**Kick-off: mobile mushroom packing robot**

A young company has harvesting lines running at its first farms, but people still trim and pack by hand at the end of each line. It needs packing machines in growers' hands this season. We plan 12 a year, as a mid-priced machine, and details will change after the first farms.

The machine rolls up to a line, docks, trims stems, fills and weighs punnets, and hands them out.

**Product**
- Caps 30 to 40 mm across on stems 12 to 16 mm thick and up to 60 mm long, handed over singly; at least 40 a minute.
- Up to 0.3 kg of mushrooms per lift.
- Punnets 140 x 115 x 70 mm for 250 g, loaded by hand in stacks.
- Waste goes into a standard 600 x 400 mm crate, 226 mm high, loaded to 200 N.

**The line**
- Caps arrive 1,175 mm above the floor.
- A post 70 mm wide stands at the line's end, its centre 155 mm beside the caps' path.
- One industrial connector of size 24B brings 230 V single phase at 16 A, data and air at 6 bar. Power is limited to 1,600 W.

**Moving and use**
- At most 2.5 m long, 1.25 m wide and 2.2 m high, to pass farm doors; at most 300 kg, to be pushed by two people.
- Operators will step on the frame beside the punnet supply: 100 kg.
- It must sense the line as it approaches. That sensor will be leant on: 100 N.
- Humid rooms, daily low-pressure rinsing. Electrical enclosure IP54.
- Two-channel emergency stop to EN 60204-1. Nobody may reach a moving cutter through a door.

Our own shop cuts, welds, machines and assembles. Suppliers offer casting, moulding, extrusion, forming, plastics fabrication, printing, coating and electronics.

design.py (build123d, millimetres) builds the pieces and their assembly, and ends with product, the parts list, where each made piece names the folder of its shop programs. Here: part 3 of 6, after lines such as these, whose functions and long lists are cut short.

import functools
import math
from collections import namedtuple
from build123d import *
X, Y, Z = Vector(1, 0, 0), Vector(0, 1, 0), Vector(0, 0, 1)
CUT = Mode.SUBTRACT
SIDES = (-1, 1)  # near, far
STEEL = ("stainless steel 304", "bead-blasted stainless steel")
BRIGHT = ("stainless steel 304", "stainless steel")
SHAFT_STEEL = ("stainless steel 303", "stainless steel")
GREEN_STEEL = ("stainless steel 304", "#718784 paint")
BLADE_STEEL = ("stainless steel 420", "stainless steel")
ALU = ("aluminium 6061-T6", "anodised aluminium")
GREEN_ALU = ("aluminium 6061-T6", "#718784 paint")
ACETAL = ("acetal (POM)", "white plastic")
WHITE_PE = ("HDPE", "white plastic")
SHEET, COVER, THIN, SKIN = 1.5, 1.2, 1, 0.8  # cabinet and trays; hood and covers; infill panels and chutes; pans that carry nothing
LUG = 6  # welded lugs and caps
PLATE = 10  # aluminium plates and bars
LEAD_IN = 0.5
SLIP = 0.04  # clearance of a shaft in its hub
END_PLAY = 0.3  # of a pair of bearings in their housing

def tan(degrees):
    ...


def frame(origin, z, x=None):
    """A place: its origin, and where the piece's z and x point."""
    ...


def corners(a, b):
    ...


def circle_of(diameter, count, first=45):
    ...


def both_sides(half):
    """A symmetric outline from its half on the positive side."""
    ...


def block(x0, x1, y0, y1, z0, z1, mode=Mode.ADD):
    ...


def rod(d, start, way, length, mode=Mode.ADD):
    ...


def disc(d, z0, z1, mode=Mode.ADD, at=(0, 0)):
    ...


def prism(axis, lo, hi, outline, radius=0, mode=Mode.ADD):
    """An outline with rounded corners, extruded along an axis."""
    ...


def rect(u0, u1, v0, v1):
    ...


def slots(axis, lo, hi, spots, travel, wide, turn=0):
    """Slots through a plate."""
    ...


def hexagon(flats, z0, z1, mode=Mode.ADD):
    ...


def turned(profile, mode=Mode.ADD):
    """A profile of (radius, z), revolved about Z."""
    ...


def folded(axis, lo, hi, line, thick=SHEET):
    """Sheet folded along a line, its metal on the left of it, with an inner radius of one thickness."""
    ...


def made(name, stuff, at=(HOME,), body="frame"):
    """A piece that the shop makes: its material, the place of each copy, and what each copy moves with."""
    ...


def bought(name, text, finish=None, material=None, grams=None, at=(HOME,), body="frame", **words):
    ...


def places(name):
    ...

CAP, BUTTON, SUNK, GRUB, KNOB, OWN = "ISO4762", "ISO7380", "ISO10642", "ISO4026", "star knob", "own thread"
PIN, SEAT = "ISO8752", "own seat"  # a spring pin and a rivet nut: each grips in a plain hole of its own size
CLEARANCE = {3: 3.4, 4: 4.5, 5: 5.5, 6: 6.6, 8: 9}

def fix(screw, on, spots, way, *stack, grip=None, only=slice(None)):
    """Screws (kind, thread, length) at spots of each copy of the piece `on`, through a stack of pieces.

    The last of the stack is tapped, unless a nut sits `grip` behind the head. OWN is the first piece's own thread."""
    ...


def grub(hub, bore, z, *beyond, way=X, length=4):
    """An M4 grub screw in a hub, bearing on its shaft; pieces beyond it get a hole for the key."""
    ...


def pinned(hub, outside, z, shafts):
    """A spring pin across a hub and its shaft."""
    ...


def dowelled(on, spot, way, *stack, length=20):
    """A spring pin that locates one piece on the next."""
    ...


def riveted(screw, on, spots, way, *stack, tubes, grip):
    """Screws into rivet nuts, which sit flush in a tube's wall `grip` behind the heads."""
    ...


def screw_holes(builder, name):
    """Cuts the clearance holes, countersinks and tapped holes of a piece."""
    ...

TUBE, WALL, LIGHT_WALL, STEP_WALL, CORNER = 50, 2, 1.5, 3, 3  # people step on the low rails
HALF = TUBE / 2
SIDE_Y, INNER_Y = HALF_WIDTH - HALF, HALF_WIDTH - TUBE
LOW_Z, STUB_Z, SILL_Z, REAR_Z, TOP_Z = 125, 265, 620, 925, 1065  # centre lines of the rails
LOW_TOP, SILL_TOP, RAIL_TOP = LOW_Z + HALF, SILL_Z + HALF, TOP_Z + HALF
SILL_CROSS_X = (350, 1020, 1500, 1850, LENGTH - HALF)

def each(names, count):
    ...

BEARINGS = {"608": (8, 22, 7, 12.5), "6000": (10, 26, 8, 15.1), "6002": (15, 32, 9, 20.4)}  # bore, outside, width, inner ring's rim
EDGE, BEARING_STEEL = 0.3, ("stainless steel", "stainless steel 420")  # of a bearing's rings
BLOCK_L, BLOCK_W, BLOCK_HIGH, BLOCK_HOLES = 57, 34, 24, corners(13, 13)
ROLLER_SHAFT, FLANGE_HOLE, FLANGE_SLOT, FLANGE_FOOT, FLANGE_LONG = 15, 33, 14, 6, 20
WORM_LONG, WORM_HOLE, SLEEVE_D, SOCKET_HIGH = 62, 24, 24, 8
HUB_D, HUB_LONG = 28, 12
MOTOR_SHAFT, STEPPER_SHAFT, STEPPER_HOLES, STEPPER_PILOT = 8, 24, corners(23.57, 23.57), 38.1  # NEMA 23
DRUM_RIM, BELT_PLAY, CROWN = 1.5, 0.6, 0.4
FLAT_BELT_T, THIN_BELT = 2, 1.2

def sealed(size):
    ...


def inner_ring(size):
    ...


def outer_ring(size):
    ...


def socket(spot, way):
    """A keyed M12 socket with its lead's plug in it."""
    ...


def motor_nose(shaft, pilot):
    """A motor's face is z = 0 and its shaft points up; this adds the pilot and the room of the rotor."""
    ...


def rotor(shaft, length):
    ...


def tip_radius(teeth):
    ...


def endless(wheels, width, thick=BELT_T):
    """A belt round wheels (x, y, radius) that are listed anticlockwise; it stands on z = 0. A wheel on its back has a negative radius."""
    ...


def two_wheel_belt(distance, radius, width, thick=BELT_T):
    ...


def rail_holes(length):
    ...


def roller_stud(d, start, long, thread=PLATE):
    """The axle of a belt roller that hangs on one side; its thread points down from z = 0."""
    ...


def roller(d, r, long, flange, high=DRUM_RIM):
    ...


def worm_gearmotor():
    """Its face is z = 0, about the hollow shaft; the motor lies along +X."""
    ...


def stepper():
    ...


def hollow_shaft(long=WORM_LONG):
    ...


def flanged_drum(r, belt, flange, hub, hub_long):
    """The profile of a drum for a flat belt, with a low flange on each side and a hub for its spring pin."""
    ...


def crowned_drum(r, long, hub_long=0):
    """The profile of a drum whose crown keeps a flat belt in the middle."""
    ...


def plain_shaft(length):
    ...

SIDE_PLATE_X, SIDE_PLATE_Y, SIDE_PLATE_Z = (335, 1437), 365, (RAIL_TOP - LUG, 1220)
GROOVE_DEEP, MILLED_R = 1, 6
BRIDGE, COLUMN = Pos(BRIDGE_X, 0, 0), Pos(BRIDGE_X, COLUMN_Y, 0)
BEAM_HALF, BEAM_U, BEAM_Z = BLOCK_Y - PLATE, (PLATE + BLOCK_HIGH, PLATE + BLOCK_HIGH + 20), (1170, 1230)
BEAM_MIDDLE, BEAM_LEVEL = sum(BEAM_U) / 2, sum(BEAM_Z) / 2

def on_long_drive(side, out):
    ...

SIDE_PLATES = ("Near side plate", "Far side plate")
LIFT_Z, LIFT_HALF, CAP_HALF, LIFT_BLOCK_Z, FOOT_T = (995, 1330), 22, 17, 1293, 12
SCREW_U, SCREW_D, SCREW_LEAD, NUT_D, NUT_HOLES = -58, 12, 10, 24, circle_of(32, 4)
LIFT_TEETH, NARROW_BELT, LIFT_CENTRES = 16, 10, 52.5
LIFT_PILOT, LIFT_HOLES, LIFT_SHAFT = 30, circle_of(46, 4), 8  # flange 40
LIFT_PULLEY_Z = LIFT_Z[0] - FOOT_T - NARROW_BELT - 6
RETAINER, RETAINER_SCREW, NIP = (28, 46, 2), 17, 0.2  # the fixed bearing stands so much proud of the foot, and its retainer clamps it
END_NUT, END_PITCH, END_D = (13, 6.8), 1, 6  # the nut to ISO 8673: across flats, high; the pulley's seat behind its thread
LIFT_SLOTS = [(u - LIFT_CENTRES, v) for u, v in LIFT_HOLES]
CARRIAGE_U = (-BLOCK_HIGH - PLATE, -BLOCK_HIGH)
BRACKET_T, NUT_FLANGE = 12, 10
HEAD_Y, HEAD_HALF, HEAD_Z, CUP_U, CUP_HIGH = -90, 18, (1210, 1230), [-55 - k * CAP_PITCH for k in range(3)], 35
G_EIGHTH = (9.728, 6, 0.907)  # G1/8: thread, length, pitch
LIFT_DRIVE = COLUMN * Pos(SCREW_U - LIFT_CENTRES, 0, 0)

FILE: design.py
bought("Lift belt", "toothed belt T5 x 10, 185 long", "#39423f plastic", "TPU", 5, [LIFT_DRIVE * Pos(0, 0, LIFT_PULLEY_Z + 2)], "column")


def make_lift_belt():
    with BuildPart() as p:
        two_wheel_belt(LIFT_CENTRES, tip_radius(LIFT_TEETH), NARROW_BELT)
    return p.part


made("Manifold", ACETAL, [COLUMN * Pos(0, HEAD_Y, HEAD_Z[0])], "head")


def make_manifold():
    with BuildPart() as p:
        prism("z", 0, HEAD_Z[1] - HEAD_Z[0], rect(CUP_U[-1] - 15, CARRIAGE_U[1] + 4, -HEAD_HALF - 1, HEAD_HALF + 1), 5)
        screw_holes(p, "Manifold")
    return p.part


bought("Suction cup", "bellows suction cup 30, detectable silicone, G1/8", "#3a63c2 rubber", "silicone", 14, [COLUMN * Pos(u, HEAD_Y, HEAD_Z[0]) for u in CUP_U], "head")


def make_suction_cup():
    with BuildPart() as p:
        r, low = G_EIGHTH[0] / 2, -CUP_HIGH
        outside = [(r, G_EIGHTH[1]), (r, 0), (7, 0), (7, -10), (8, -13), (14, -18), (9, -23), (15, low + 1), (15, low)]
        turned([*outside, (13.5, low), (7, -23), (11.5, -18), (2.5, -12), (2.5, G_EIGHTH[1])])
    return p.part


bought("Ejector", "inline vacuum ejector with filter, G1/8, 4 mm tube", "dark grey plastic", "PA6", 15, [COLUMN * Pos(u, HEAD_Y, HEAD_Z[1]) for u in CUP_U], "head")


def make_ejector():
    with BuildPart() as p:
        r = G_EIGHTH[0] / 2
        turned([(2.5, -G_EIGHTH[1]), (r, -G_EIGHTH[1]), (r, 0), (7.5, 0), (7.5, 34), (5.5, 36), (5.5, 44), (2, 44), (2, 36), (2.5, 36)])
        rod(4, (0, -8, 20), Y, 16, CUT)
    return p.part


fix((CAP, 4, 16), "Lift rail", rail_holes(LIFT_Z[1] - LIFT_Z[0]), -Z, "Lift rail", "Lift plate")
for name, head in (("Lift foot", CAP), ("Lift cap", SUNK)):
    fix((head, 5, 20), name, [(PLATE / 2 - SCREW_U, s * 10, 0) for s in SIDES], Z, name, "Lift plate")
    dowelled(name, (PLATE / 2 - SCREW_U, 0, 0), Z, name, "Lift plate")
fix((BUTTON, 4, 20), "Lift foot", [(u, v, 0) for u, v in LIFT_SLOTS], Z, "Lift foot", "Lift motor")
fix((CAP, 4, 8), "Lift retainer", [(0, s * RETAINER_SCREW, RETAINER[2]) for s in SIDES], -Z, "Lift retainer", "Lift foot")
fix((OWN, 5, 8), "Lift buffer", [(0, 0, 0)], -Z, "Lift buffer", ("Lift foot", "Lift cap"))
for k, s in enumerate(SIDES):
    fix((BUTTON, 4, 8), "Lift tray end", [(k * THIN, v * 18.5, LIFT_Z[0] - FOOT_T / 2) for v in SIDES], X * -s, "Lift tray end", "Lift foot", only=slice(k, k + 1))
fix((CAP, 4, 16), "Lift block", [(u, v, BLOCK_HIGH + PLATE) for u, v in BLOCK_HOLES], -Z, "Lift carriage", "Lift block")
fix((CAP, 4, 20), "Nut bracket", [(CARRIAGE_U[1] - SCREW_U, s * 22, BRACKET_T / 2) for s in SIDES], -X, "Lift carriage", "Nut bracket")
fix((CAP, 4, 20), "Ball nut", [(u, v, NUT_FLANGE) for u, v in NUT_HOLES], -Z, "Ball nut", "Nut bracket")
fix((CAP, 4, 30), "Manifold", [(sum(CARRIAGE_U) / 2, s * 12, 0) for s in SIDES], Z, "Manifold", "Lift carriage")
fix((OWN, *G_EIGHTH), "Suction cup", [(0, 0, 0)], Z, "Suction cup", "Manifold")
fix((OWN, *G_EIGHTH), "Ejector", [(0, 0, 0)], -Z, "Ejector", "Manifold")
grub("Lift pulley", END_D, 7, way=Y)
grub("Lift motor pulley", LIFT_SHAFT, 7, way=Y)

CHAIN, CHAIN_FLOOR, CHAIN_SCREWS = (34, 38, 11), 3, [(-5, -5), (5, 5)]  # an end link: long, wide, high
CHAIN_Y, TROUGH_Z, TROUGH_ARM_X, CROSS_CHAIN_Y = BEAM_HALF - 20, TOP_Z - HALF, (920, 1040), 70
CHAIN_ENDS = [Pos(TROUGH_ARM_X[1], CHAIN_Y, TROUGH_Z + THIN), BRIDGE * frame((BEAM_MIDDLE, CHAIN_Y, BEAM_Z[0]), -Z, X), BRIDGE * frame((BEAM_MIDDLE, CROSS_CHAIN_Y, BEAM_Z[1]), Z, Y), COLUMN * frame((BEAM_MIDDLE, 0, LIFT_Z[1]), -Z, Y)]
bought("Energy chain", "energy chain 32 x 10 inside, with strain-relieving end links; long slide R 58, cross slide R 44", "black plastic", "PA6-GF30", 60, CHAIN_ENDS, ["frame", "bridge", "bridge", "column"])


def make_energy_chain():
    with BuildPart() as p:
        a, b = CHAIN[0] / 2, CHAIN[1] / 2
        block(-a, a, -b, b, 0, CHAIN[2])
        block(-a, a, 3 - b, b - 3, CHAIN_FLOOR, CHAIN[2], CUT)
        screw_holes(p, "Energy chain")
    return p.part


made("Trough arm", STEEL, [Pos(x, 0, TROUGH_Z) for x in TROUGH_ARM_X])


def make_trough_arm():
    with BuildPart() as p:
        prism("z", -LUG, 0, rect(-20, 20, CHAIN_Y - CHAIN[1] / 2 - 3, INNER_Y + 20), 3)
        screw_holes(p, "Trough arm")
    return p.part


made("Cable trough", STEEL)


def make_cable_trough():
    with BuildPart() as p:
        near, far = (CHAIN_Y + s * (CHAIN[1] / 2 + 3) for s in SIDES)
        folded("x", 715, TROUGH_ARM_X[1] + 19, [(near, TROUGH_Z + 24), (near, TROUGH_Z), (far, TROUGH_Z), (far, TROUGH_Z + 24)], THIN)
        screw_holes(p, "Cable trough")
    return p.part


fix((SUNK, 4, 10), "Energy chain", [(u, v, CHAIN_FLOOR) for u, v in CHAIN_SCREWS], -Z, "Energy chain", "Cable trough", ("Trough arm", "Cross beam", "Lift cap"))


# ---------------------------------------------------------------- Infeed A1: the caps ride on two belts, the stems hang between them
# It runs downhill beside the near lane: stems of 60 clear the dock bar at its mouth, and the caps pass under the bridge. In its own sizes x runs along it and z = 0 is the caps' seat.
# The line hands over caps of 30 to 40 on stems of 12 to 16, one at a time, and the belts move on by one pitch for each. A cap that the camera turns down is not picked, and runs off the end into the waste chute.

FEED_Y, FEED_SLOPE, FEED_LONG = -210, 5, 920
FEED = Pos(280, FEED_Y, 1172) * Rot(0, FEED_SLOPE, 0)
FEED_BELT, FEED_GAP, FEED_R = 15, 20, 28
FEED_SLOT, FEED_MOUTH = 17, 25  # between the wear strips, and between their fingers' tips
FEED_AXIS_Z = -FLAT_BELT_T - FEED_R
FEED_INNER, STRIP_T = 32, 8
FEED_OUTER, FEED_MIDDLE = FEED_INNER + PLATE, FEED_INNER + PLATE / 2
FEED_BAR_Z = (-66, -FLAT_BELT_T - STRIP_T)
FEED_BEARER_X, FEED_TIE_X, FEED_TIE_Z = (330, 700), (420, 750), -42
BEARER_PAD = (46, 46)
CUTTER_X, CUTTER_OFFSET, BLADE_D, BLADE_T, BLADE_Z, BLADE_STEP = 180, 61, 130, 1.5, -18, 2.5  # the far blade's seat; the near one lies a step higher
STEM_X, STEM_TOP, STEM_R, STEM_BELT = (66, 876), -112, 21, 50
STEM_AXIS_Z = STEM_TOP - THIN_BELT - STEM_R
FEED_GEAR = "brushless motor 90 W 48 V with encoder and 50:1 worm gear, hollow shaft 15, IP65"
FLANGE_UNIT = "stainless flange bearing unit, bore 15, sealed, with slots for take-up"
ROLLER_BORE, BUSH_D = ROLLER_SHAFT / 2, 18
FEED_IDLER = "flanged idler 56 for a flat belt of 15, on sealed bearings with M8 stud"


def on_feed_bar(side, x, out=0, z=FEED_AXIS_Z):
    """A place on the outer face of an infeed bar."""
    return FEED * frame((x, side * (FEED_OUTER + out), z), Y * side, X)


def leg(x, half=18):
    """A leg of an infeed bar, down to the stem belt's axis."""
    foot = STEM_AXIS_Z - 18
    return [(x - half, FEED_BAR_Z[0]), (x - half, foot), (x + half, foot), (x + half, FEED_BAR_Z[0])]


def feed_bar(*legs):
    (low, high), gap, end = FEED_BAR_Z, BLADE_D / 2 + 2, FEED_LONG + 34
    notch = [(CUTTER_X + gap, high), (CUTTER_X + gap, BLADE_Z - 5), (CUTTER_X - gap, BLADE_Z - 5), (CUTTER_X - gap, high)]
    tail = [(end, low), (end, high + 12), (FEED_LONG - 30, high + 12), (FEED_LONG - 30, high)]
    prism("y", -PLATE / 2, PLATE / 2, [(-40, high), (-40, low + 24), (14, low + 10), (34, low), *[point for x in legs for point in leg(x)], *tail, *notch], 2)
    prism("y", -PLATE, PLATE, rect(CUTTER_X + 44, CUTTER_X + 66, low - 5, low + 8), 2, CUT)  # drains the blade's box into the stem trough


def bearer(x):
    """A web from the near top rail to a pad on the near bar; it passes under the side plate and the carriage."""
    pad, under = on_feed_bar(-1, x, LUG, sum(FEED_BAR_Z) / 2).position, (TOP_Z - HALF + CORNER, SIDE_PLATE_Z[0] - 3)
    top, bottom = pad.Z + 20, pad.Z - 20
    prism("x", pad.X - LUG / 2, pad.X + LUG / 2, [(-INNER_Y, under[0]), (-345, under[0]), (pad.Y, bottom), (pad.Y, top), (-315, under[1]), (-INNER_Y, under[1])])


made("Front infeed bearer", STEEL)


def make_front_infeed_bearer():
    with BuildPart() as p:
        bearer(FEED_BEARER_X[0])
    return p.part


made("Rear infeed bearer", STEEL)


def make_rear_infeed_bearer():
    with BuildPart() as p:
        bearer(FEED_BEARER_X[1])
    return p.part


made("Bearer pad", STEEL, [on_feed_bar(-1, x, 0, sum(FEED_BAR_Z) / 2) for x in FEED_BEARER_X])


def make_bearer_pad():
    with BuildPart() as p:
        prism("z", 0, LUG, rect(-BEARER_PAD[0] / 2, BEARER_PAD[0] / 2, -BEARER_PAD[1] / 2, BEARER_PAD[1] / 2), 4)
        screw_holes(p, "Bearer pad")
    return p.part


made("Near infeed bar", GREEN_ALU, [FEED * Pos(0, -FEED_MIDDLE, 0)])


def make_near_infeed_bar():
    with BuildPart() as p:
        feed_bar(*STEM_X)
        rod(ROLLER_SHAFT + 2, (FEED_LONG, -PLATE, FEED_AXIS_Z), Y, 2 * PLATE, CUT)
        screw_holes(p, "Near infeed bar")
    return p.part


made("Far infeed bar", GREEN_ALU, [FEED * Pos(0, FEED_MIDDLE, 0)])


def make_far_infeed_bar():
    with BuildPart() as p:
        feed_bar(STEM_X[1])
        screw_holes(p, "Far infeed bar")
    return p.part


FEED_BARS = ("Near infeed bar", "Far infeed bar")
made("Infeed tie", ALU, [on_feed_bar(-1, x, -PLATE, FEED_TIE_Z) * Rot(180, 0, 0) for x in FEED_TIE_X])


def make_infeed_tie():
    with BuildPart() as p:
        disc(25, 0, 2 * FEED_INNER)
        screw_holes(p, "Infeed tie")
    return p.part


STRIP_TOP, STRIPS = FEED_BAR_Z[1] + STRIP_T, ("Near wear strip", "Far wear strip")


def wear_strip(side):
    """It carries the belt, and its edge centres the caps by their stems. It goes round the idler to a finger that takes the caps off the line and leads the stems in."""
    slot, edge, back, neck = FEED_SLOT / 2, FEED_OUTER + 1, FEED_LONG - 32, FEED_INNER - 0.5
    outline = [(-44, edge), (-44, FEED_MOUTH / 2), (-24, slot), (-24, neck), (24, neck), (24, slot), (back, slot), (back, edge)]
    prism("z", -STRIP_T, 0, [(x, side * y) for x, y in outline[::side]])
    fillet([p for x in (-24, 24) for p in edges().filter_by(Axis.Z).sort_by_distance((x, side * neck, -STRIP_T / 2))[:1]], MILLED_R)


made("Near wear strip", WHITE_PE, [FEED * Pos(0, 0, STRIP_TOP)])


def make_near_wear_strip():
    with BuildPart() as p:
        wear_strip(-1)
        screw_holes(p, "Near wear strip")
    return p.part


made("Far wear strip", WHITE_PE, [FEED * Pos(0, 0, STRIP_TOP)])


def make_far_wear_strip():
    with BuildPart() as p:
        wear_strip(1)
        screw_holes(p, "Far wear strip")
    return p.part


FEED_FLANGE, FEED_HUB = 1, 8  # the flanges lie behind the slot's edges; the hubs face each other under the trimmed stems
FEED_PULLEY_LONG = FEED_BELT + BELT_PLAY + 2 * FEED_FLANGE
FEED_PULLEY = flanged_drum(FEED_R, FEED_BELT, FEED_FLANGE, SLEEVE_D / 2, FEED_HUB)
FEED_DRIVE_SHAFT = plain_shaft(2 * FEED_OUTER + WORM_LONG + FEED_PULLEY_LONG + FEED_HUB + 1)
FEED_PULLEY_Y = (FEED_GAP + FEED_BELT + FEED_PULLEY_LONG) / 2
FEED_SHAFTS, FEED_BODIES = ((FEED_LONG, FEED_AXIS_Z), (STEM_X[1], STEM_AXIS_Z)), ["infeed", "stem belt"]
SHAFT_ENDS = [on_feed_bar(-1, x, FEED_DRIVE_SHAFT[-1][1] - 2 * FEED_OUTER, z) * Rot(180, 0, 0) for x, z in FEED_SHAFTS]
made("Infeed pulley", ALU, [FEED * frame((FEED_LONG, s * FEED_PULLEY_Y, FEED_AXIS_Z), Y * -s, Z) for s in SIDES] + [place * Rot(0, 0, 90) for place in SHAFT_ENDS], 2 * FEED_BODIES[:1] + FEED_BODIES)


def make_infeed_pulley():
    with BuildPart() as p:
        turned(FEED_PULLEY)
        screw_holes(p, "Infeed pulley")
    return p.part


# Each belt turns round an idler of its own at the front, so that the gap is open for the stems to come in
IDLER_LONG = FEED_BELT + BELT_PLAY + 2
IDLER_START = FEED_INNER - (FEED_GAP + FEED_BELT + IDLER_LONG) / 2
FEED_IDLERS = [FEED * frame((0, s * FEED_INNER, FEED_AXIS_Z), Y * -s, X) for s in SIDES]
bought("Infeed idler stud", FEED_IDLER, "stainless steel", "stainless steel 304", 20, FEED_IDLERS)


def make_infeed_idler_stud():
    with BuildPart() as p:
        roller_stud(8, IDLER_START, IDLER_LONG)
    return p.part


bought("Infeed idler", FEED_IDLER, "white plastic", "acetal (POM)", 70, [place * Pos(0, 0, IDLER_START) for place in FEED_IDLERS], ["near infeed idler", "far infeed idler"])


def make_infeed_idler():
    with BuildPart() as p:
        roller(8, FEED_R, IDLER_LONG, 1)
    return p.part


made("Infeed drive shaft", SHAFT_STEEL, SHAFT_ENDS[:1], FEED_BODIES[0])


def make_infeed_drive_shaft():
    with BuildPart() as p:
        turned(FEED_DRIVE_SHAFT)
        screw_holes(p, "Infeed drive shaft")
    return p.part


BUSHES = [on_feed_bar(s, x, -PLATE, z) for s, (x, z) in zip((1, -1, 1), (*FEED_SHAFTS, FEED_SHAFTS[1]))]
bought("Bush", "flanged plain bush 15 x 18 x 10, food-grade polymer, runs dry", "white plastic", "acetal (POM)", None, BUSHES)


def make_bush():
    with BuildPart() as p:
        r = BUSH_D / 2
        turned([(ROLLER_BORE + 0.02, -1), (r + 3, -1), (r + 3, 0), (r, 0), (r, PLATE - LEAD_IN), (r - LEAD_IN, PLATE), (ROLLER_BORE + 0.02, PLATE)])
    return p.part


bought("Infeed belt", "elastic food belt 15 x 2, polyurethane, welded endless 3% short", "#4d625f plastic", "TPU", 72, [FEED * frame((0, s * FEED_GAP / 2, FEED_AXIS_Z), Y * s, X) for s in SIDES])


def make_infeed_belt():
    with BuildPart() as p:
        two_wheel_belt(FEED_LONG, FEED_R, FEED_BELT, FLAT_BELT_T)
    return p.part


bought("Infeed motor", FEED_GEAR, "grey paint", "aluminium A380", 1200, [on_feed_bar(-1, FEED_LONG) * Rot(0, 0, 180)])


def make_infeed_motor():
    with BuildPart() as p:
        worm_gearmotor()
        screw_holes(p, "Infeed motor")
    return p.part


bought("Infeed motor sleeve", FEED_GEAR, "stainless steel", "stainless steel 303", 170, places("Infeed motor"), "infeed")


def make_infeed_motor_sleeve():
    with BuildPart() as p:
        hollow_shaft()
        screw_holes(p, "Infeed motor sleeve")
    return p.part


fix((CAP, 6, 16), "Bearer pad", [(u, v, LUG) for u, v in corners(15, 15)], -Z, "Bearer pad", "Near infeed bar")
for end, way in ((-PLATE, Z), (2 * FEED_INNER + PLATE, -Z)):
    fix((BUTTON, 6, 25), "Infeed tie", [(0, 0, end)], way, FEED_BARS, "Infeed tie")
STRIP_SCREW = (BUTTON, 4, 16)
for strip, s in zip(STRIPS, SIDES):
    fix(STRIP_SCREW, strip, [(x, s * FEED_MIDDLE, 0) for x in (-33, 460, 660, 860)], -Z, strip, FEED_BARS)
fix((OWN, 8, PLATE), "Infeed idler stud", [(0, 0, 0)], -Z, "Infeed idler stud", FEED_BARS)
fix((SEAT, BUSH_D, PLATE, 0), "Bush", [(0, 0, 0)], Z, "Bush", FEED_BARS)
fix((SUNK, 5, 16), "Infeed motor", [(s * WORM_HOLE, 0, -PLATE) for s in SIDES], Z, "Near infeed bar", "Infeed motor")
pinned("Infeed pulley", SLEEVE_D, FEED_PULLEY_LONG + FEED_HUB / 2, ("Infeed drive shaft", "Stem shaft"))
pinned("Infeed motor sleeve", SLEEVE_D, WORM_LONG - 6, "Infeed drive shaft")


# ---------------------------------------------------------------- Cutters A2
# Two discs stand opposite each other and overlap by 8, with 1 between their flat faces: they draw a stem in and shear it wherever it hangs in the gap.

CUTTER_HIGH, CUTTER_D, CUTTER_HOLES = 52, 56, circle_of(44, 4)
CUTTER_TOP, CUTTER_PLATE = FEED_BAR_Z[0] - PLATE, (82, 132)  # the plate: half its length and width
CUTTERS = [FEED * Pos(CUTTER_X, s * CUTTER_OFFSET, CUTTER_TOP) * Rot(0, 0, 90 - 90 * s) for s in SIDES]
CUTTER_BODIES = ["near cutter", "far cutter"]
CUTTER_MOTOR = "flat brushless motor 100 W 48 V 0.5 N m with Hall sensors and encoder, IP65"
BORE_6002, SEAT_6002, WIDE_6002, _ = BEARINGS["6002"]
CUTTER_SPAN, SEAL_D, SEAL_T, BLADE_BORE, BLADE_HUB_D, BLADE_HOLES = 32, 24, 7, 15, 35, circle_of(25, 3, 0)
BLADE_SEAT, HUB_FOOT = BLADE_Z - CUTTER_TOP, PLATE + 1
CUTTER_PILOT, CUTTER_MOTOR_HIGH = 26, 36


def stepped_housing(outside, high, seat, depth, through):
    """A round housing under z = 0, bored from the top to a shoulder."""
    r = outside / 2
    return [(through / 2, -high), (r - LEAD_IN, -high), (r, LEAD_IN - high), (r, -LEAD_IN), (r - LEAD_IN, 0), (seat / 2 + LEAD_IN, 0), (seat / 2, -LEAD_IN), (seat / 2, -depth), (through / 2, -depth)]


def collared(bore, low, collar, span, wide):
    """The lower part of a shaft's profile: a collar between its two bearings, the upper of which ends just under z = 0."""
    r = bore / 2
    return [(r - LEAD_IN, low), (r, low + LEAD_IN), (r, wide - span), (collar / 2, wide - span), (collar / 2, -wide - END_PLAY), (r, -wide - END_PLAY)]


CUTTER_HOUSING = stepped_housing(CUTTER_D, CUTTER_HIGH, SEAT_6002, CUTTER_SPAN, CUTTER_PILOT)
SPINDLE_LOW, SPINDLE_TOP, SPIGOT = 4 - CUTTER_HIGH, BLADE_SEAT + 2 * BLADE_STEP + BLADE_T, (BLADE_BORE - SLIP) / 2
CUTTER_SPINDLE = [
    (0, SPINDLE_LOW + 20), (MOTOR_SHAFT / 2, SPINDLE_LOW + 17.6), (MOTOR_SHAFT / 2, SPINDLE_LOW), *collared(BORE_6002, SPINDLE_LOW, 19, CUTTER_SPAN, WIDE_6002),
    (BORE_6002 / 2, PLATE), (SPIGOT, HUB_FOOT), (SPIGOT, SPINDLE_TOP - LEAD_IN), (SPIGOT - LEAD_IN, SPINDLE_TOP), (0, SPINDLE_TOP),
]


def sleeve(bore, outside, low, high):
    a, r = bore / 2, outside / 2
    return [(a, low + LEAD_IN), (a + LEAD_IN, low), (r - LEAD_IN, low), (r, low + LEAD_IN), (r, high - LEAD_IN), (r - LEAD_IN, high), (a + LEAD_IN, high), (a, high - LEAD_IN)]


BLADE_HUB = sleeve(BLADE_BORE, BLADE_HUB_D, HUB_FOOT, BLADE_SEAT)
BLADE_LAND, BLADE_BEVEL = 0.2, 15
BLADE_EDGE = [(BLADE_D / 2, BLADE_LAND), (BLADE_D / 2 - (BLADE_T - BLADE_LAND) / tan(BLADE_BEVEL), BLADE_T)]
made("Cutter plate", ALU, [FEED * Pos(CUTTER_X, 0, CUTTER_TOP)])


def make_cutter_plate():
    """It carries both spindles and is the floor under both blades; the stems drop through its window."""
    with BuildPart() as p:
        a, b = CUTTER_PLATE
        prism("z", 0, PLATE, rect(-a, a, -b, b), 2)
        prism("z", 0, PLATE, rect(14 - a, a - 14, -STEM_BELT / 2, STEM_BELT / 2), 8, CUT)
        screw_holes(p, "Cutter plate")
    return p.part


bought("Shaft seal", "radial shaft seal 15 x 24 x 7, FKM, stainless spring", "black rubber", "rubber FKM", 5, [place * Pos(0, 0, PLATE) for place in CUTTERS])


def make_shaft_seal():
    with BuildPart() as p:
        r, lip = SEAL_D / 2, BORE_6002 / 2
        turned([(r, 0), (r, 1 - SEAL_T), (r - LEAD_IN, -SEAL_T), (r - 1.5, -SEAL_T), (r - 1.5, -1.5), (lip + 2, -1.5), (lip + 2, -5.5), (lip, -5.5), (lip, -4.5), (lip + 0.6, -3), (lip + 0.6, 0)])
    return p.part


made("Cutter housing", ALU, CUTTERS)


def make_cutter_housing():
    with BuildPart() as p:
        turned(CUTTER_HOUSING)
        screw_holes(p, "Cutter housing")
    return p.part


made("Cutter spindle", SHAFT_STEEL, CUTTERS, CUTTER_BODIES)


def make_cutter_spindle():
    with BuildPart() as p:
        turned(CUTTER_SPINDLE)
        screw_holes(p, "Cutter spindle")
    return p.part


CUTTER_BEARINGS = [place * Pos(0, 0, z) for place in CUTTERS for z in (-CUTTER_SPAN, -WIDE_6002 - END_PLAY)]
bought("Cutter bearing outer", sealed("6002"), *BEARING_STEEL, at=CUTTER_BEARINGS)


def make_cutter_bearing_outer():
    with BuildPart() as p:
        outer_ring("6002")
    return p.part


bought("Cutter bearing inner", sealed("6002"), *BEARING_STEEL, at=CUTTER_BEARINGS, body=each(CUTTER_BODIES, 2))


def make_cutter_bearing_inner():
    with BuildPart() as p:
        inner_ring("6002")
    return p.part


made("Blade hub", SHAFT_STEEL, CUTTERS, CUTTER_BODIES)


def make_blade_hub():
    """Its foot covers the seal and slings the juice off; three screws clamp and drive the blade on its whole top face."""
    with BuildPart() as p:
        turned(BLADE_HUB)
        screw_holes(p, "Blade hub")
    return p.part


made("Blade", BLADE_STEEL, [CUTTERS[0] * Pos(0, 0, BLADE_SEAT + BLADE_STEP), CUTTERS[1] * Pos(0, 0, BLADE_SEAT + BLADE_T) * Rot(180, 0, 0)], CUTTER_BODIES)


def make_blade():
    with BuildPart() as p:
        turned([(BLADE_BORE / 2, 0), (BLADE_D / 2, 0), *BLADE_EDGE, (BLADE_BORE / 2, BLADE_T)])
        screw_holes(p, "Blade")
    return p.part


BLADE_CAPS = [(0, 0), (0, BLADE_STEP + BLADE_T), (1, BLADE_T), (1, BLADE_T + BLADE_STEP)]  # one under and one on the near blade, two on the far one
made("Blade cap", BRIGHT, [CUTTERS[k] * Pos(0, 0, BLADE_SEAT + z) for k, z in BLADE_CAPS], each(CUTTER_BODIES, 2))


def make_blade_cap():
    with BuildPart() as p:
        turned(rect(BLADE_BORE / 2 + 0.2, BLADE_HUB_D / 2, 0, BLADE_STEP))
        screw_holes(p, "Blade cap")
    return p.part


bought("Cutter motor", CUTTER_MOTOR, "dark grey paint", "aluminium A380", 480, [place * Pos(0, 0, -CUTTER_HIGH) * Rot(0, 0, -90 * s) for place, s in zip(CUTTERS, SIDES)])


def make_cutter_motor():
    with BuildPart() as p:
        disc(CUTTER_D + 4, -CUTTER_MOTOR_HIGH, 0)
        for spot in CUTTER_HOLES:
            disc(8, -CUTTER_MOTOR_HIGH, -8, CUT, spot)
        socket((0, CUTTER_D / 2 + 1, -CUTTER_MOTOR_HIGH / 2 - 4), Y)
        motor_nose(MOTOR_SHAFT, CUTTER_PILOT - 0.05)
        screw_holes(p, "Cutter motor")
    return p.part


bought("Cutter rotor", CUTTER_MOTOR, "stainless steel", "stainless steel 303", 65, places("Cutter motor"), CUTTER_BODIES)


def make_cutter_rotor():
    with BuildPart() as p:
        rotor(MOTOR_SHAFT, 18)
    return p.part

fix((SUNK, 4, 20), "Cutter housing", [(u, v, PLATE) for u, v in CUTTER_HOLES], -Z, "Cutter plate", "Cutter housing")
fix((SEAT, SEAL_D, PLATE, 0), "Shaft seal", [(0, 0, 0)], -Z, "Shaft seal", "Cutter plate")
fix((CAP, 5, 20), "Cutter plate", [(u, v, 0) for u, v in corners(CUTTER_PLATE[0] - 8, FEED_MIDDLE)], Z, "Cutter plate", FEED_BARS)
fix((CAP, 4, 16), "Cutter motor", [(u, v, -8) for u, v in CUTTER_HOLES], Z, "Cutter motor", "Cutter housing")
fix((BUTTON, 4, 16), "Blade hub", [(u, v, SPINDLE_TOP) for u, v in BLADE_HOLES], -Z, "Blade cap", "Blade", "Blade hub")
pinned("Blade hub", BLADE_HUB_D, HUB_FOOT + 16, "Cutter spindle")
grub("Cutter spindle", MOTOR_SHAFT, SPINDLE_LOW + 7, "Cutter housing", way=Y)  # the key's hole drains the housing

# Each blade runs in a closed box, and a tunnel covers the gap between them; boxes and tunnel lift off as one, by four screws.
# In the tunnel a driven foam wheel presses each cap onto the belts with some 3 N while its stem is cut.
GUARD_HALF, GUARD_REACH, GUARD_SCREW_X = CUTTER_PLATE[0] - THIN, CUTTER_PLATE[1] - THIN, 74
GUARD_DEEP, GUARD_T = STRIP_TOP - FEED_BAR_Z[0] - 0.5, THIN
GUARDS = [FEED * Pos(CUTTER_X, 0, STRIP_TOP) * Rot(0, 0, 90 - 90 * s) for s in SIDES]
TUNNEL_HALF, TUNNEL_LINE, CHEEK_T = 29, [(16, 46), (74, 46), (112, 118), (266, 118)], (3, THIN)
FOAM_D, FOAM_W, FOAM_AT, FOAM_HUB, FOAM_CORE = 100, 36, (CUTTER_X - 30, 62), 10, 20
CAP_SENSOR_AT, CAMERA_X = (40, 12), 240
ON_TUNNEL = FEED * frame((FOAM_AT[0], -TUNNEL_HALF - CHEEK_T[0], FOAM_AT[1]), Y, -Z)
FOAM_STEPPER = "closed-loop stepper motor NEMA 23, 48 V 3 A, 1.2 N m, with encoder, IP65"
made("Blade guard", GREEN_STEEL, GUARDS)


def make_blade_guard():
    with BuildPart() as p:
        folded("y", TUNNEL_HALF, GUARD_REACH, [(-GUARD_HALF, -GUARD_DEEP), (-GUARD_HALF, 0), (GUARD_HALF, 0), (GUARD_HALF, -GUARD_DEEP)], GUARD_T)
        for s in SIDES:
            block(s * (GUARD_HALF - GUARD_T - 0.5), s * (GUARD_HALF + 2), 0, FEED_OUTER + 1.5, -GUARD_DEEP, GUARD_T, CUT)
        screw_holes(p, "Blade guard")
    return p.part


made("Blade guard end", GREEN_STEEL, GUARDS)


def make_blade_guard_end():
    with BuildPart() as p:
        prism("y", GUARD_REACH, GUARD_REACH + GUARD_T, rect(-GUARD_HALF - GUARD_T, GUARD_HALF + GUARD_T, -GUARD_DEEP, GUARD_T), 2)
    return p.part


def tunnel_cheek(low, high):
    (front, _), (rear, _) = TUNNEL_LINE[0], TUNNEL_LINE[-1]
    prism("y", low, high, [(front, STRIP_TOP + GUARD_T), (rear, STRIP_TOP + GUARD_T), *[(x, z + 2 * SHEET) for x, z in TUNNEL_LINE[::-1]]], 2)


made("Near tunnel cheek", GREEN_STEEL, [FEED])


def make_near_tunnel_cheek():
    with BuildPart() as p:
        tunnel_cheek(-TUNNEL_HALF - CHEEK_T[0], -TUNNEL_HALF)
        rod(STEPPER_PILOT + 0.3, (FOAM_AT[0], 0, FOAM_AT[1]), -Y, FEED_OUTER, CUT)
        screw_holes(p, "Near tunnel cheek")
    return p.part


made("Far tunnel cheek", GREEN_STEEL, [FEED])


def make_far_tunnel_cheek():
    with BuildPart() as p:
        tunnel_cheek(TUNNEL_HALF, TUNNEL_HALF + CHEEK_T[1])
    return p.part


made("Tunnel roof", GREEN_STEEL, [FEED])


def make_tunnel_roof():
    with BuildPart() as p:
        folded("y", -TUNNEL_HALF, TUNNEL_HALF, TUNNEL_LINE)
        disc(26, FOAM_AT[1], 2 * FOAM_D, CUT, (CAMERA_X, 0))
        screw_holes(p, "Tunnel roof")
    return p.part


FOAM_WHEEL = "foam wheel 100 x 36, soft food-grade foam with a sealed skin, bonded to a hub with bore 8"
bought("Foam wheel", FOAM_WHEEL, "#d2d2ce rubber", "foam", 25, [ON_TUNNEL * Pos(0, 0, TUNNEL_HALF + CHEEK_T[0])], "foam wheel")


def make_foam_wheel():
    with BuildPart() as p:
        r, w, core = FOAM_D / 2, FOAM_W / 2, FOAM_CORE / 2
        turned([(core, -w), (r - 3, -w), (r, 3 - w), (r, w - 3), (r - 3, w), (core, w)])
    return p.part


bought("Foam hub", FOAM_WHEEL, "anodised aluminium", "aluminium 6061-T6", 33, places("Foam wheel"), "foam wheel")


def make_foam_hub():
    with BuildPart() as p:
        turned(rect(MOTOR_SHAFT / 2, FOAM_CORE / 2, -FOAM_W / 2 - FOAM_HUB, FOAM_W / 2))
        screw_holes(p, "Foam hub")
    return p.part


bought("Foam motor", FOAM_STEPPER, "black paint", "aluminium A380", 820, [ON_TUNNEL])


def make_foam_motor():
    with BuildPart() as p:
        stepper()
        for u, v in STEPPER_HOLES:
            block(u - math.copysign(4.5, u), 2 * u, v - math.copysign(4.5, v), 2 * v, -76, -5, CUT)
        socket((0, -22, -66), -Y)
        screw_holes(p, "Foam motor")
    return p.part


bought("Foam rotor", FOAM_STEPPER, "stainless steel", "stainless steel 303", 70, [ON_TUNNEL], "foam wheel")


def make_foam_rotor():
    with BuildPart() as p:
        rotor(MOTOR_SHAFT, STEPPER_SHAFT)
    return p.part


bought("Cap sensor", "diffuse photocell M12, 24 V, IP67", "stainless steel", "stainless steel 304", 25, [FEED * frame((CAP_SENSOR_AT[0], -TUNNEL_HALF - CHEEK_T[0], CAP_SENSOR_AT[1]), -Y)])


def make_cap_sensor():
    with BuildPart() as p:
        disc(12, -CHEEK_T[0], 40)
        hexagon(17, 0, 4)
    return p.part


bought("Camera", "smart camera with ring light 24 V 6 W, IP67", "black paint", "aluminium A380", 220, [FEED * Pos(CAMERA_X, 0, TUNNEL_LINE[-1][1] + SHEET)])


def make_camera():
    with BuildPart() as p:
        prism("z", 0, 36, rect(-21, 21, -23, 23), 4)
        disc(24, -22, 0)
        disc(18, -22, -20, CUT)
        screw_holes(p, "Camera")
    return p.part


fix(STRIP_SCREW, "Blade guard", [(s * GUARD_SCREW_X, FEED_MIDDLE, GUARD_T) for s in SIDES], -Z, "Blade guard", STRIPS, FEED_BARS)
fix((CAP, 4, 8), "Foam motor", [(u, v, -5) for u, v in STEPPER_HOLES], Z, "Foam motor", "Near tunnel cheek")
fix((OWN, 12, CHEEK_T[0], 1), "Cap sensor", [(0, 0, 0)], -Z, "Cap sensor", "Near tunnel cheek")
fix((BUTTON, 4, 8), "Camera", [(s * 15, s * 17, -SHEET) for s in SIDES], Z, "Tunnel roof", "Camera")
grub("Foam hub", MOTOR_SHAFT, -(FOAM_W + FOAM_HUB) / 2)


# ---------------------------------------------------------------- Stem belt and waste chute
# A belt in a trough under the infeed takes the stems from the blades to the chute over the crate

STEM_TROUGH_X, STEM_FLANGE_X, STEM_SCREW_X = (STEM_X[0] + 26, STEM_X[1] - 26), CUTTER_X + CUTTER_PLATE[0] + 4, (285, 560, 835)
STEM_DRUM_LONG = STEM_BELT + 8
STEM_DRUM, STEM_START = crowned_drum(STEM_R, STEM_DRUM_LONG), FEED_INNER - STEM_DRUM_LONG / 2
STEM_ROLLER = "flanged roller 42 for a flat belt of 50, on sealed bearings with M10 stud"
STEM_TAIL = FEED * frame((STEM_X[0], -FEED_INNER, STEM_AXIS_Z), Y, X)
WASTE_X, WASTE_Y, WASTE_Z = (1085, 1150, 1295), (-335, -183), (600, 735, 912)
made("Stem trough", STEEL, [FEED])


def make_stem_trough():
    with BuildPart() as p:
        half, floor, top = STEM_BELT / 2 + 2, STEM_TOP - THIN_BELT, FEED_BAR_Z[0]
        folded("x", *STEM_TROUGH_X, [(FEED_OUTER, top - THIN), (half + THIN, top - THIN), (half + THIN, floor - THIN), (-half - THIN, floor - THIN), (-half - THIN, top - THIN), (-FEED_OUTER, top - THIN)][::-1], THIN)
        block(0, STEM_FLANGE_X, -FEED_OUTER, FEED_OUTER, CUTTER_TOP - 1, top, CUT)  # under the cutter plate
        screw_holes(p, "Stem trough")
    return p.part


made("Stem shaft", SHAFT_STEEL, SHAFT_ENDS[1:], FEED_BODIES[1])


def make_stem_shaft():
    with BuildPart() as p:
        turned(FEED_DRIVE_SHAFT)
        screw_holes(p, "Stem shaft")
    return p.part


made("Stem drum", ACETAL, [FEED * frame((STEM_X[1], -STEM_DRUM_LONG / 2, STEM_AXIS_Z), Y, X)], FEED_BODIES[1])


def make_stem_drum():
    with BuildPart() as p:
        turned(STEM_DRUM)
        screw_holes(p, "Stem drum")
    return p.part


bought("Stem roller stud", STEM_ROLLER, "stainless steel", "stainless steel 304", 70, [STEM_TAIL])


def make_stem_roller_stud():
    with BuildPart() as p:
        roller_stud(10, STEM_START, STEM_DRUM_LONG)
    return p.part


bought("Stem roller", STEM_ROLLER, "white plastic", "acetal (POM)", 110, [STEM_TAIL * Pos(0, 0, STEM_START)], "stem roller")


def make_stem_roller():
    with BuildPart() as p:
        roller(10, STEM_R, STEM_DRUM_LONG, 3)
    return p.part


bought("Stem belt", "elastic food belt 50 x 1.2, polyurethane, welded endless 1.5% short", "#4d625f plastic", "TPU", 125, [STEM_TAIL * Pos(0, 0, FEED_INNER - STEM_BELT / 2)])


def make_stem_belt():
    with BuildPart() as p:
        two_wheel_belt(STEM_X[1] - STEM_X[0], STEM_R, STEM_BELT, THIN_BELT)
    return p.part


bought("Stem drive belt", "elastic belt 15 x 2, polyurethane, welded endless 3% short", "#4d625f plastic", "TPU", 14, [frame((SHAFT_ENDS[0] * Pos(0, 0, FEED_FLANGE + BELT_PLAY / 2)).position, Y, SHAFT_ENDS[1].position - SHAFT_ENDS[0].position)])


def make_stem_drive_belt():
    with BuildPart() as p:
        two_wheel_belt(math.dist(*FEED_SHAFTS), FEED_R, FEED_BELT, FLAT_BELT_T)
    return p.part


fix((BUTTON, 4, 10), "Stem trough", [(x, s * FEED_MIDDLE, FEED_BAR_Z[0] - THIN) for x in STEM_SCREW_X for s in SIDES], Z, "Stem trough", FEED_BARS)
fix((OWN, 10, PLATE), "Stem roller stud", [(0, 0, 0)], -Z, "Stem roller stud", "Near infeed bar")
pinned("Stem drum", 2 * STEM_R - 2, STEM_DRUM_LONG / 2, "Stem shaft")
made("Waste chute cheek", STEEL, [Pos(0, y, 0) for y in (WASTE_Y[0], WASTE_Y[1] + SHEET)])


def make_waste_chute_cheek():
    with BuildPart() as p:
        (lip, brow, back), (low, mouth, high) = WASTE_X, WASTE_Z
        with BuildSketch(Plane.XZ):
            with BuildLine():
                RadiusArc((brow, high), (lip, mouth), 104)
                Polyline((lip, mouth), (brow, low), (back, low), (back, high), (brow, high))
            make_face()
        extrude(amount=SHEET, dir=-Y)
    return p.part


made("Waste chute back", STEEL)


def make_waste_chute_back():
    with BuildPart() as p:
        block(WASTE_X[2] - THIN, WASTE_X[2], *WASTE_Y, WASTE_Z[0], WASTE_Z[2])
    return p.part


made("Waste lip", STEEL, [Pos(WASTE_X[0], 0, WASTE_Z[1]) * Rot(0, math.degrees(math.atan2(WASTE_Z[1] - WASTE_Z[0], WASTE_X[1] - WASTE_X[0])), 0)])


def make_waste_lip():
    with BuildPart() as p:
        block(0, math.hypot(WASTE_Z[1] - WASTE_Z[0], WASTE_X[1] - WASTE_X[0]), *WASTE_Y, -THIN, 0)
    return p.part


STAY_T = 3
made("Waste chute stay", STEEL)


def make_waste_chute_stay():
    with BuildPart() as p:
        prism("x", WASTE_X[2], WASTE_X[2] + STAY_T, [(-INNER_Y, SILL_Z - 20), (WASTE_Y[0] + 70, SILL_Z - 20), (WASTE_Y[0] + 70, SILL_Z + 100), (WASTE_Y[0] + 10, SILL_Z + 100), (WASTE_Y[0] + 10, SILL_Z + 20), (-INNER_Y, SILL_Z + 20)])
    return p.part


made("Waste chute tab", STEEL, [Pos(WASTE_X[1] + 10, 0, SILL_TOP)])


def make_waste_chute_tab():
    with BuildPart() as p:
        prism("z", 0, STAY_T, rect(-26, 26, -SIDE_Y - 10, WASTE_Y[0] - SHEET), 3)
        screw_holes(p, "Waste chute tab")
    return p.part


riveted((CAP, 5, 16), "Waste chute tab", [(s * 15, -SIDE_Y, STAY_T) for s in SIDES], -Z, "Waste chute tab", tubes="Near sill", grip=STAY_T)

# Drip tray with a duct cover on it, held by a star knob against the tray's lip
TRAY_X, TRAY_Y = (SILL_CROSS_X[0] - HALF + 5, SILL_CROSS_X[1] + HALF), (-INNER_Y + 4, -211.8)
DUCT_X, DUCT_Y, DUCT_TOP, DUCT_POST = (590, 1044), (-350, -215), 685, (860, -280)
made("Drip tray", STEEL)


def make_drip_tray():
    with BuildPart() as p:
        folded("x", *TRAY_X, [(TRAY_Y[0], SILL_TOP), (TRAY_Y[1], SILL_TOP), (TRAY_Y[1], SILL_TOP + 18)])
    return p.part


made("Duct cover", STEEL)


def make_duct_cover():
    with BuildPart() as p:
        folded("x", *DUCT_X, [(DUCT_Y[1], SILL_TOP + SHEET), (DUCT_Y[1], DUCT_TOP), (DUCT_Y[0], DUCT_TOP), (DUCT_Y[0], DUCT_TOP - 16)])
        screw_holes(p, "Duct cover")
    return p.part


made("Duct post", STEEL, [Pos(*DUCT_POST, SILL_TOP + SHEET)])


def make_duct_post():
    with BuildPart() as p:
        disc(16, 0, DUCT_TOP - SILL_TOP - 2 * SHEET)
        screw_holes(p, "Duct post")
    return p.part


fix((KNOB, 6, 16), "Duct cover", [(*DUCT_POST, DUCT_TOP)], -Z, "Duct cover", "Duct post")


# ---------------------------------------------------------------- Punnet belts A7
# Both lanes are filled on a scale under the belt. The near belt ends at a plate, from which the pusher sets its punnets onto the far belt; that one runs on, a little downhill, to the exit.
# The belts are elastic and lie on crowned drums with 50 N a strand: they lift by hand for washing.

LANE_Y, BELT_TOP, BELT_X, DRUM_R, LANE_BELT = 90, 865, (520, 1800), 25, 80
DRUM_Z, BED_TOP = BELT_TOP - THIN_BELT - DRUM_R, BELT_TOP - THIN_BELT
BAR_INNER, BAR_HIGH = 148, 60
BAR_OUTER = BAR_INNER + PLATE
BAR_X, BAR_Z = (328, BELT_X[1] + 52), (BED_TOP - COVER - BAR_HIGH, BED_TOP - COVER)
BAR_WINDOWS, BAR_WEB = [(600, 735), (810, 995), (1115, 1280), (1295, 1445), (1490, 1700)], 16  # to hose out under the bed
STAND_T, STAND_FLANGE = 3, 38
STAND_X = [x + HALF for x in SILL_CROSS_X[:3]]
STAND_MIDDLE = STAND_FLANGE / 2 + STAND_T
NOSE_X, NOSE_R, BED_X = 364, 16, (578, BELT_X[1] - 15)
NOSE_SLOPE = math.degrees(math.asin((DRUM_R - NOSE_R) / (BED_X[0] - NOSE_X)))
NOSE_ROLLER = "flanged roller 32 for a flat belt of 80, on sealed bearings with M10 stud"
FOOD_BELT = "elastic food belt 80 x 1.2, polyurethane, welded endless 1% short"
BELT_GEAR = "brushless motor 60 W 48 V with encoder and 25:1 worm gear, hollow shaft 15, IP65"
PHOTOCELL_X, FILL_X, PAN = 1090, 670, (130, 92, 6)  # the filling place and its pans
PAN_PROUD, PAN_SWEEP = 1, 180  # a pan lifts its belt off the bed, and the belt runs over its ends in a wide curve
PAN_ENDS = [FILL_X + s * PAN[0] / 2 for s in SIDES]
BELT_BODIES = ["punnet belt tail", "punnet belt"]
DRUM_LONG = LANE_BELT + 8
DRUM = crowned_drum(DRUM_R, DRUM_LONG, HUB_LONG)
BELT_SHAFT = plain_shaft(2 * (BAR_OUTER + FLANGE_LONG))
BELT_DRIVE_SHAFT = plain_shaft(2 * BAR_OUTER + FLANGE_LONG + WORM_LONG)


def on_belt_bar(side, x, out=0, z=DRUM_Z):
    """A place on the outer face of a conveyor bar."""
    return frame((x, side * (BAR_OUTER + out), z), Y * side, X)


def belt_bar(step=0):
    """Ahead of the bed, the top edge is so much lower."""
    (front, rear), (low, high) = BAR_X, BAR_Z
    lower = [(BED_X[0], high), (BED_X[0] - 2 * step, high - step)] if step else []
    prism("y", -PLATE / 2, PLATE / 2, [(front, low), (rear, low), (rear, high), *lower, (front, high - step)])
    slots("y", -PLATE, PLATE, [(BELT_X[0], DRUM_Z)], FLANGE_SLOT, ROLLER_SHAFT + 2)
    rod(ROLLER_SHAFT + 2, (BELT_X[1], -PLATE, DRUM_Z), Y, 2 * PLATE, CUT)


def stand():
    folded("y", -BAR_OUTER - 2, BAR_OUTER + 2, [(STAND_FLANGE, BAR_Z[0]), (0, BAR_Z[0]), (0, SILL_Z - 15)], STAND_T)
    for s in SIDES:
        prism("x", 0, STAND_T, rect(s * 45, s * 125, 735, 778), 8, CUT)
    prism("x", 0, STAND_T, rect(45, 125, 665, 720), 8, CUT)


made("Front stand", STEEL, [Pos(STAND_X[0], 0, 0)])


def make_front_stand():
    with BuildPart() as p:
        stand()
        prism("x", 0, STAND_T, rect(-125, -45, 665, 720), 8, CUT)
        screw_holes(p, "Front stand")
    return p.part


made("Stand", STEEL, [Pos(x, 0, 0) for x in STAND_X[1:]])


def make_stand():
    with BuildPart() as p:
        stand()
        screw_holes(p, "Stand")
    return p.part


made("Near conveyor bar", ALU, [Pos(0, -BAR_INNER - PLATE / 2, 0)])


def make_near_conveyor_bar():
    with BuildPart() as p:
        belt_bar()
        screw_holes(p, "Near conveyor bar")
    return p.part


made("Far conveyor bar", ALU, [Pos(0, BAR_INNER + PLATE / 2, 0)])


def make_far_conveyor_bar():
    with BuildPart() as p:
        belt_bar(DRUM_R - NOSE_R)
        for start, end in BAR_WINDOWS:
            prism("y", -PLATE, PLATE, rect(start, end, BAR_Z[0] + BAR_WEB, BAR_Z[1] - BAR_WEB), 10, CUT)
        screw_holes(p, "Far conveyor bar")
    return p.part


BELT_BARS = ("Near conveyor bar", "Far conveyor bar")
made("Slider bed", BRIGHT)


def make_slider_bed():
    with BuildPart() as p:
        prism("z", BAR_Z[1], BED_TOP, rect(*BED_X, -BAR_OUTER, BAR_OUTER), 3)
        for k in range(3):
            prism("z", BAR_Z[1], BED_TOP, rect(820 + 320 * k, 1110 + 320 * k, -36, 36), 12, CUT)  # crumbs fall through
        a, b = PAN[0] / 2 + 1.5, PAN[1] / 2 + 1.5
        for s in SIDES:
            prism("z", BAR_Z[1], BED_TOP, rect(FILL_X - a, FILL_X + a, s * LANE_Y - b, s * LANE_Y + b), 5, CUT)
        screw_holes(p, "Slider bed")
    return p.part


made("Belt drum", ACETAL, [frame((x, s * (LANE_Y + DRUM_LONG / 2), DRUM_Z), Y * -s, -Z) for x, s in ((BELT_X[0], -1), (BELT_X[1], -1), (BELT_X[1], 1))], [*BELT_BODIES, BELT_BODIES[1]])


def make_belt_drum():
    with BuildPart() as p:
        turned(DRUM)
        screw_holes(p, "Belt drum")
    return p.part


made("Belt tail shaft", SHAFT_STEEL, [on_belt_bar(1, BELT_X[0], FLANGE_LONG) * Rot(180, 0, 0)], BELT_BODIES[0])


def make_belt_tail_shaft():
    with BuildPart() as p:
        turned(BELT_SHAFT)
        screw_holes(p, "Belt tail shaft")
    return p.part


made("Belt drive shaft", SHAFT_STEEL, [on_belt_bar(1, BELT_X[1], FLANGE_LONG) * Rot(180, 0, 0)], BELT_BODIES[1])


def make_belt_drive_shaft():
    with BuildPart() as p:
        turned(BELT_DRIVE_SHAFT)
        screw_holes(p, "Belt drive shaft")
    return p.part


bought("Near punnet belt", FOOD_BELT, "#d2d2ce plastic", "TPU", 315, [frame((BELT_X[0], LANE_BELT / 2 - LANE_Y, DRUM_Z), -Y, X)])


def make_near_punnet_belt():
    with BuildPart() as p:
        over_pan = [(x - BELT_X[0], DRUM_R + PAN_PROUD - PAN_SWEEP, PAN_SWEEP) for x in reversed(PAN_ENDS)]
        endless([(0, 0, DRUM_R), (BELT_X[1] - BELT_X[0], 0, DRUM_R), *over_pan], LANE_BELT, THIN_BELT)
    return p.part


bought("Far punnet belt", FOOD_BELT, "#d2d2ce plastic", "TPU", 350, [frame((0, LANE_Y - LANE_BELT / 2, DRUM_Z), Y, X)])


def make_far_punnet_belt():
    with BuildPart() as p:
        over_pan = [(x, PAN_SWEEP - DRUM_R - PAN_PROUD, PAN_SWEEP) for x in PAN_ENDS]
        endless([(NOSE_X, 0, NOSE_R), *over_pan, (BELT_X[1], 0, DRUM_R)], LANE_BELT, THIN_BELT)
    return p.part


NOSE, NOSE_START = frame((NOSE_X, BAR_INNER, DRUM_Z), -Y, X), BAR_INNER - LANE_Y - DRUM_LONG / 2
bought("Nose roller stud", NOSE_ROLLER, "stainless steel", "stainless steel 304", 110, [NOSE])


def make_nose_roller_stud():
    with BuildPart() as p:
        roller_stud(10, NOSE_START, DRUM_LONG)
    return p.part


bought("Nose roller", NOSE_ROLLER, "white plastic", "acetal (POM)", 100, [NOSE * Pos(0, 0, NOSE_START)], "nose roller")


def make_nose_roller():
    with BuildPart() as p:
        roller(10, NOSE_R, DRUM_LONG, 3.5, THIN_BELT)  # its flanges are flush with the belt: the punnets pass over them
    return p.part


bought("Belt motor", BELT_GEAR, "grey paint", "aluminium A380", 1100, [on_belt_bar(-1, BELT_X[1]) * Rot(0, 0, 180)])


def make_belt_motor():
    with BuildPart() as p:
        worm_gearmotor()
        screw_holes(p, "Belt motor")
    return p.part


bought("Belt motor sleeve", BELT_GEAR, "stainless steel", "stainless steel 303", 170, places("Belt motor"), BELT_BODIES[1])


def make_belt_motor_sleeve():
    with BuildPart() as p:
        hollow_shaft()
        screw_holes(p, "Belt motor sleeve")
    return p.part


FLANGES = [*[on_belt_bar(s, BELT_X[k]) for s, k in ((-1, 0), (1, 0), (1, 1))], *[on_long_drive(s, -PLATE) * Rot(180, 0, 0) for s in SIDES]]
bought("Flange housing", FLANGE_UNIT, "stainless steel", "stainless steel 304", 110, FLANGES)


def make_flange_housing():
    with BuildPart() as p:
        ear = FLANGE_HOLE + FLANGE_SLOT / 2 + 8
        prism("z", 0, FLANGE_FOOT, both_sides([(8, -18), (ear, -7), (ear, 7), (8, 18)]), 3)
        disc(35, 0, 12)
        turned([(0, 0), (11.55, 0), (11.55, 2.95), (14.55, 2.95), (14.55, 9.05), (11.55, 9.05), (11.55, 12), (0, 12)], CUT)
        slots("z", 0, FLANGE_FOOT, [(s * FLANGE_HOLE, 0) for s in SIDES], FLANGE_SLOT, CLEARANCE[6])
    return p.part


bought("Flange ring", FLANGE_UNIT, *BEARING_STEEL, 45, FLANGES, [*[BELT_BODIES[k] for k in (0, 0, 1)], "long drive", "long drive"])


def make_flange_ring():
    with BuildPart() as p:
        turned([(ROLLER_BORE, 1), (11.5, 1), (11.5, 3), (14.5, 3), (14.5, 9), (11.5, 9), (11.5, FLANGE_LONG), (ROLLER_BORE, FLANGE_LONG)])
        screw_holes(p, "Flange ring")
    return p.part


bought("Photocell", "diffuse photocell 24 V, IP67", "#8b8d8f plastic", "PBT-GF30", 30, [on_belt_bar(s, PHOTOCELL_X, z=BED_TOP) for s in SIDES])


def make_photocell():
    with BuildPart() as p:
        prism("z", 0, 12, rect(-14, 14, -30, 30), 2)
        screw_holes(p, "Photocell")
    return p.part


bought("Lane sensor", "capacitive proximity switch 24 V, IP67", "#e08a4c plastic", "PBT-GF30", 20, [Pos(x, -BAR_INNER - PLATE / 2, BAR_Z[1]) for x in (355, 548)])


def make_lane_sensor():
    with BuildPart() as p:
        prism("z", 0, 16, rect(-25, 25, -5, 5), 2)
        screw_holes(p, "Lane sensor")
    return p.part


for name in ("Front stand", "Stand"):
    fix((CAP, 5, 12), name, [(STAND_MIDDLE, s * (BAR_INNER + PLATE / 2), BAR_Z[0] - STAND_T) for s in SIDES], Z, name, BELT_BARS)
BED_SCREWS = [(x, s) for x in (590, 870, 1160, 1440, 1730) for s in SIDES]
fix((BUTTON, 4, 10), "Slider bed", [(x, s * (BAR_INNER + PLATE / 2), BED_TOP) for x, s in BED_SCREWS], -Z, "Slider bed", BELT_BARS)
fix((CAP, 6, 14), "Flange housing", [(s * FLANGE_HOLE, 0, FLANGE_FOOT) for s in SIDES], -Z, "Flange housing", BELT_BARS + SIDE_PLATES)
fix((SUNK, 5, 16), "Belt motor", [(s * WORM_HOLE, 0, -PLATE) for s in SIDES], Z, "Near conveyor bar", "Belt motor")
for k, s in enumerate(SIDES):
    fix((CAP, 4, 20), "Photocell", [(u, s * 20, 12) for u in (-7, 7)], -Z, "Photocell", BELT_BARS, only=slice(k, k + 1))
fix((CAP, 3, 25), "Lane sensor", [(s * 18, 0, 16) for s in SIDES], -Z, "Lane sensor", "Near conveyor bar")
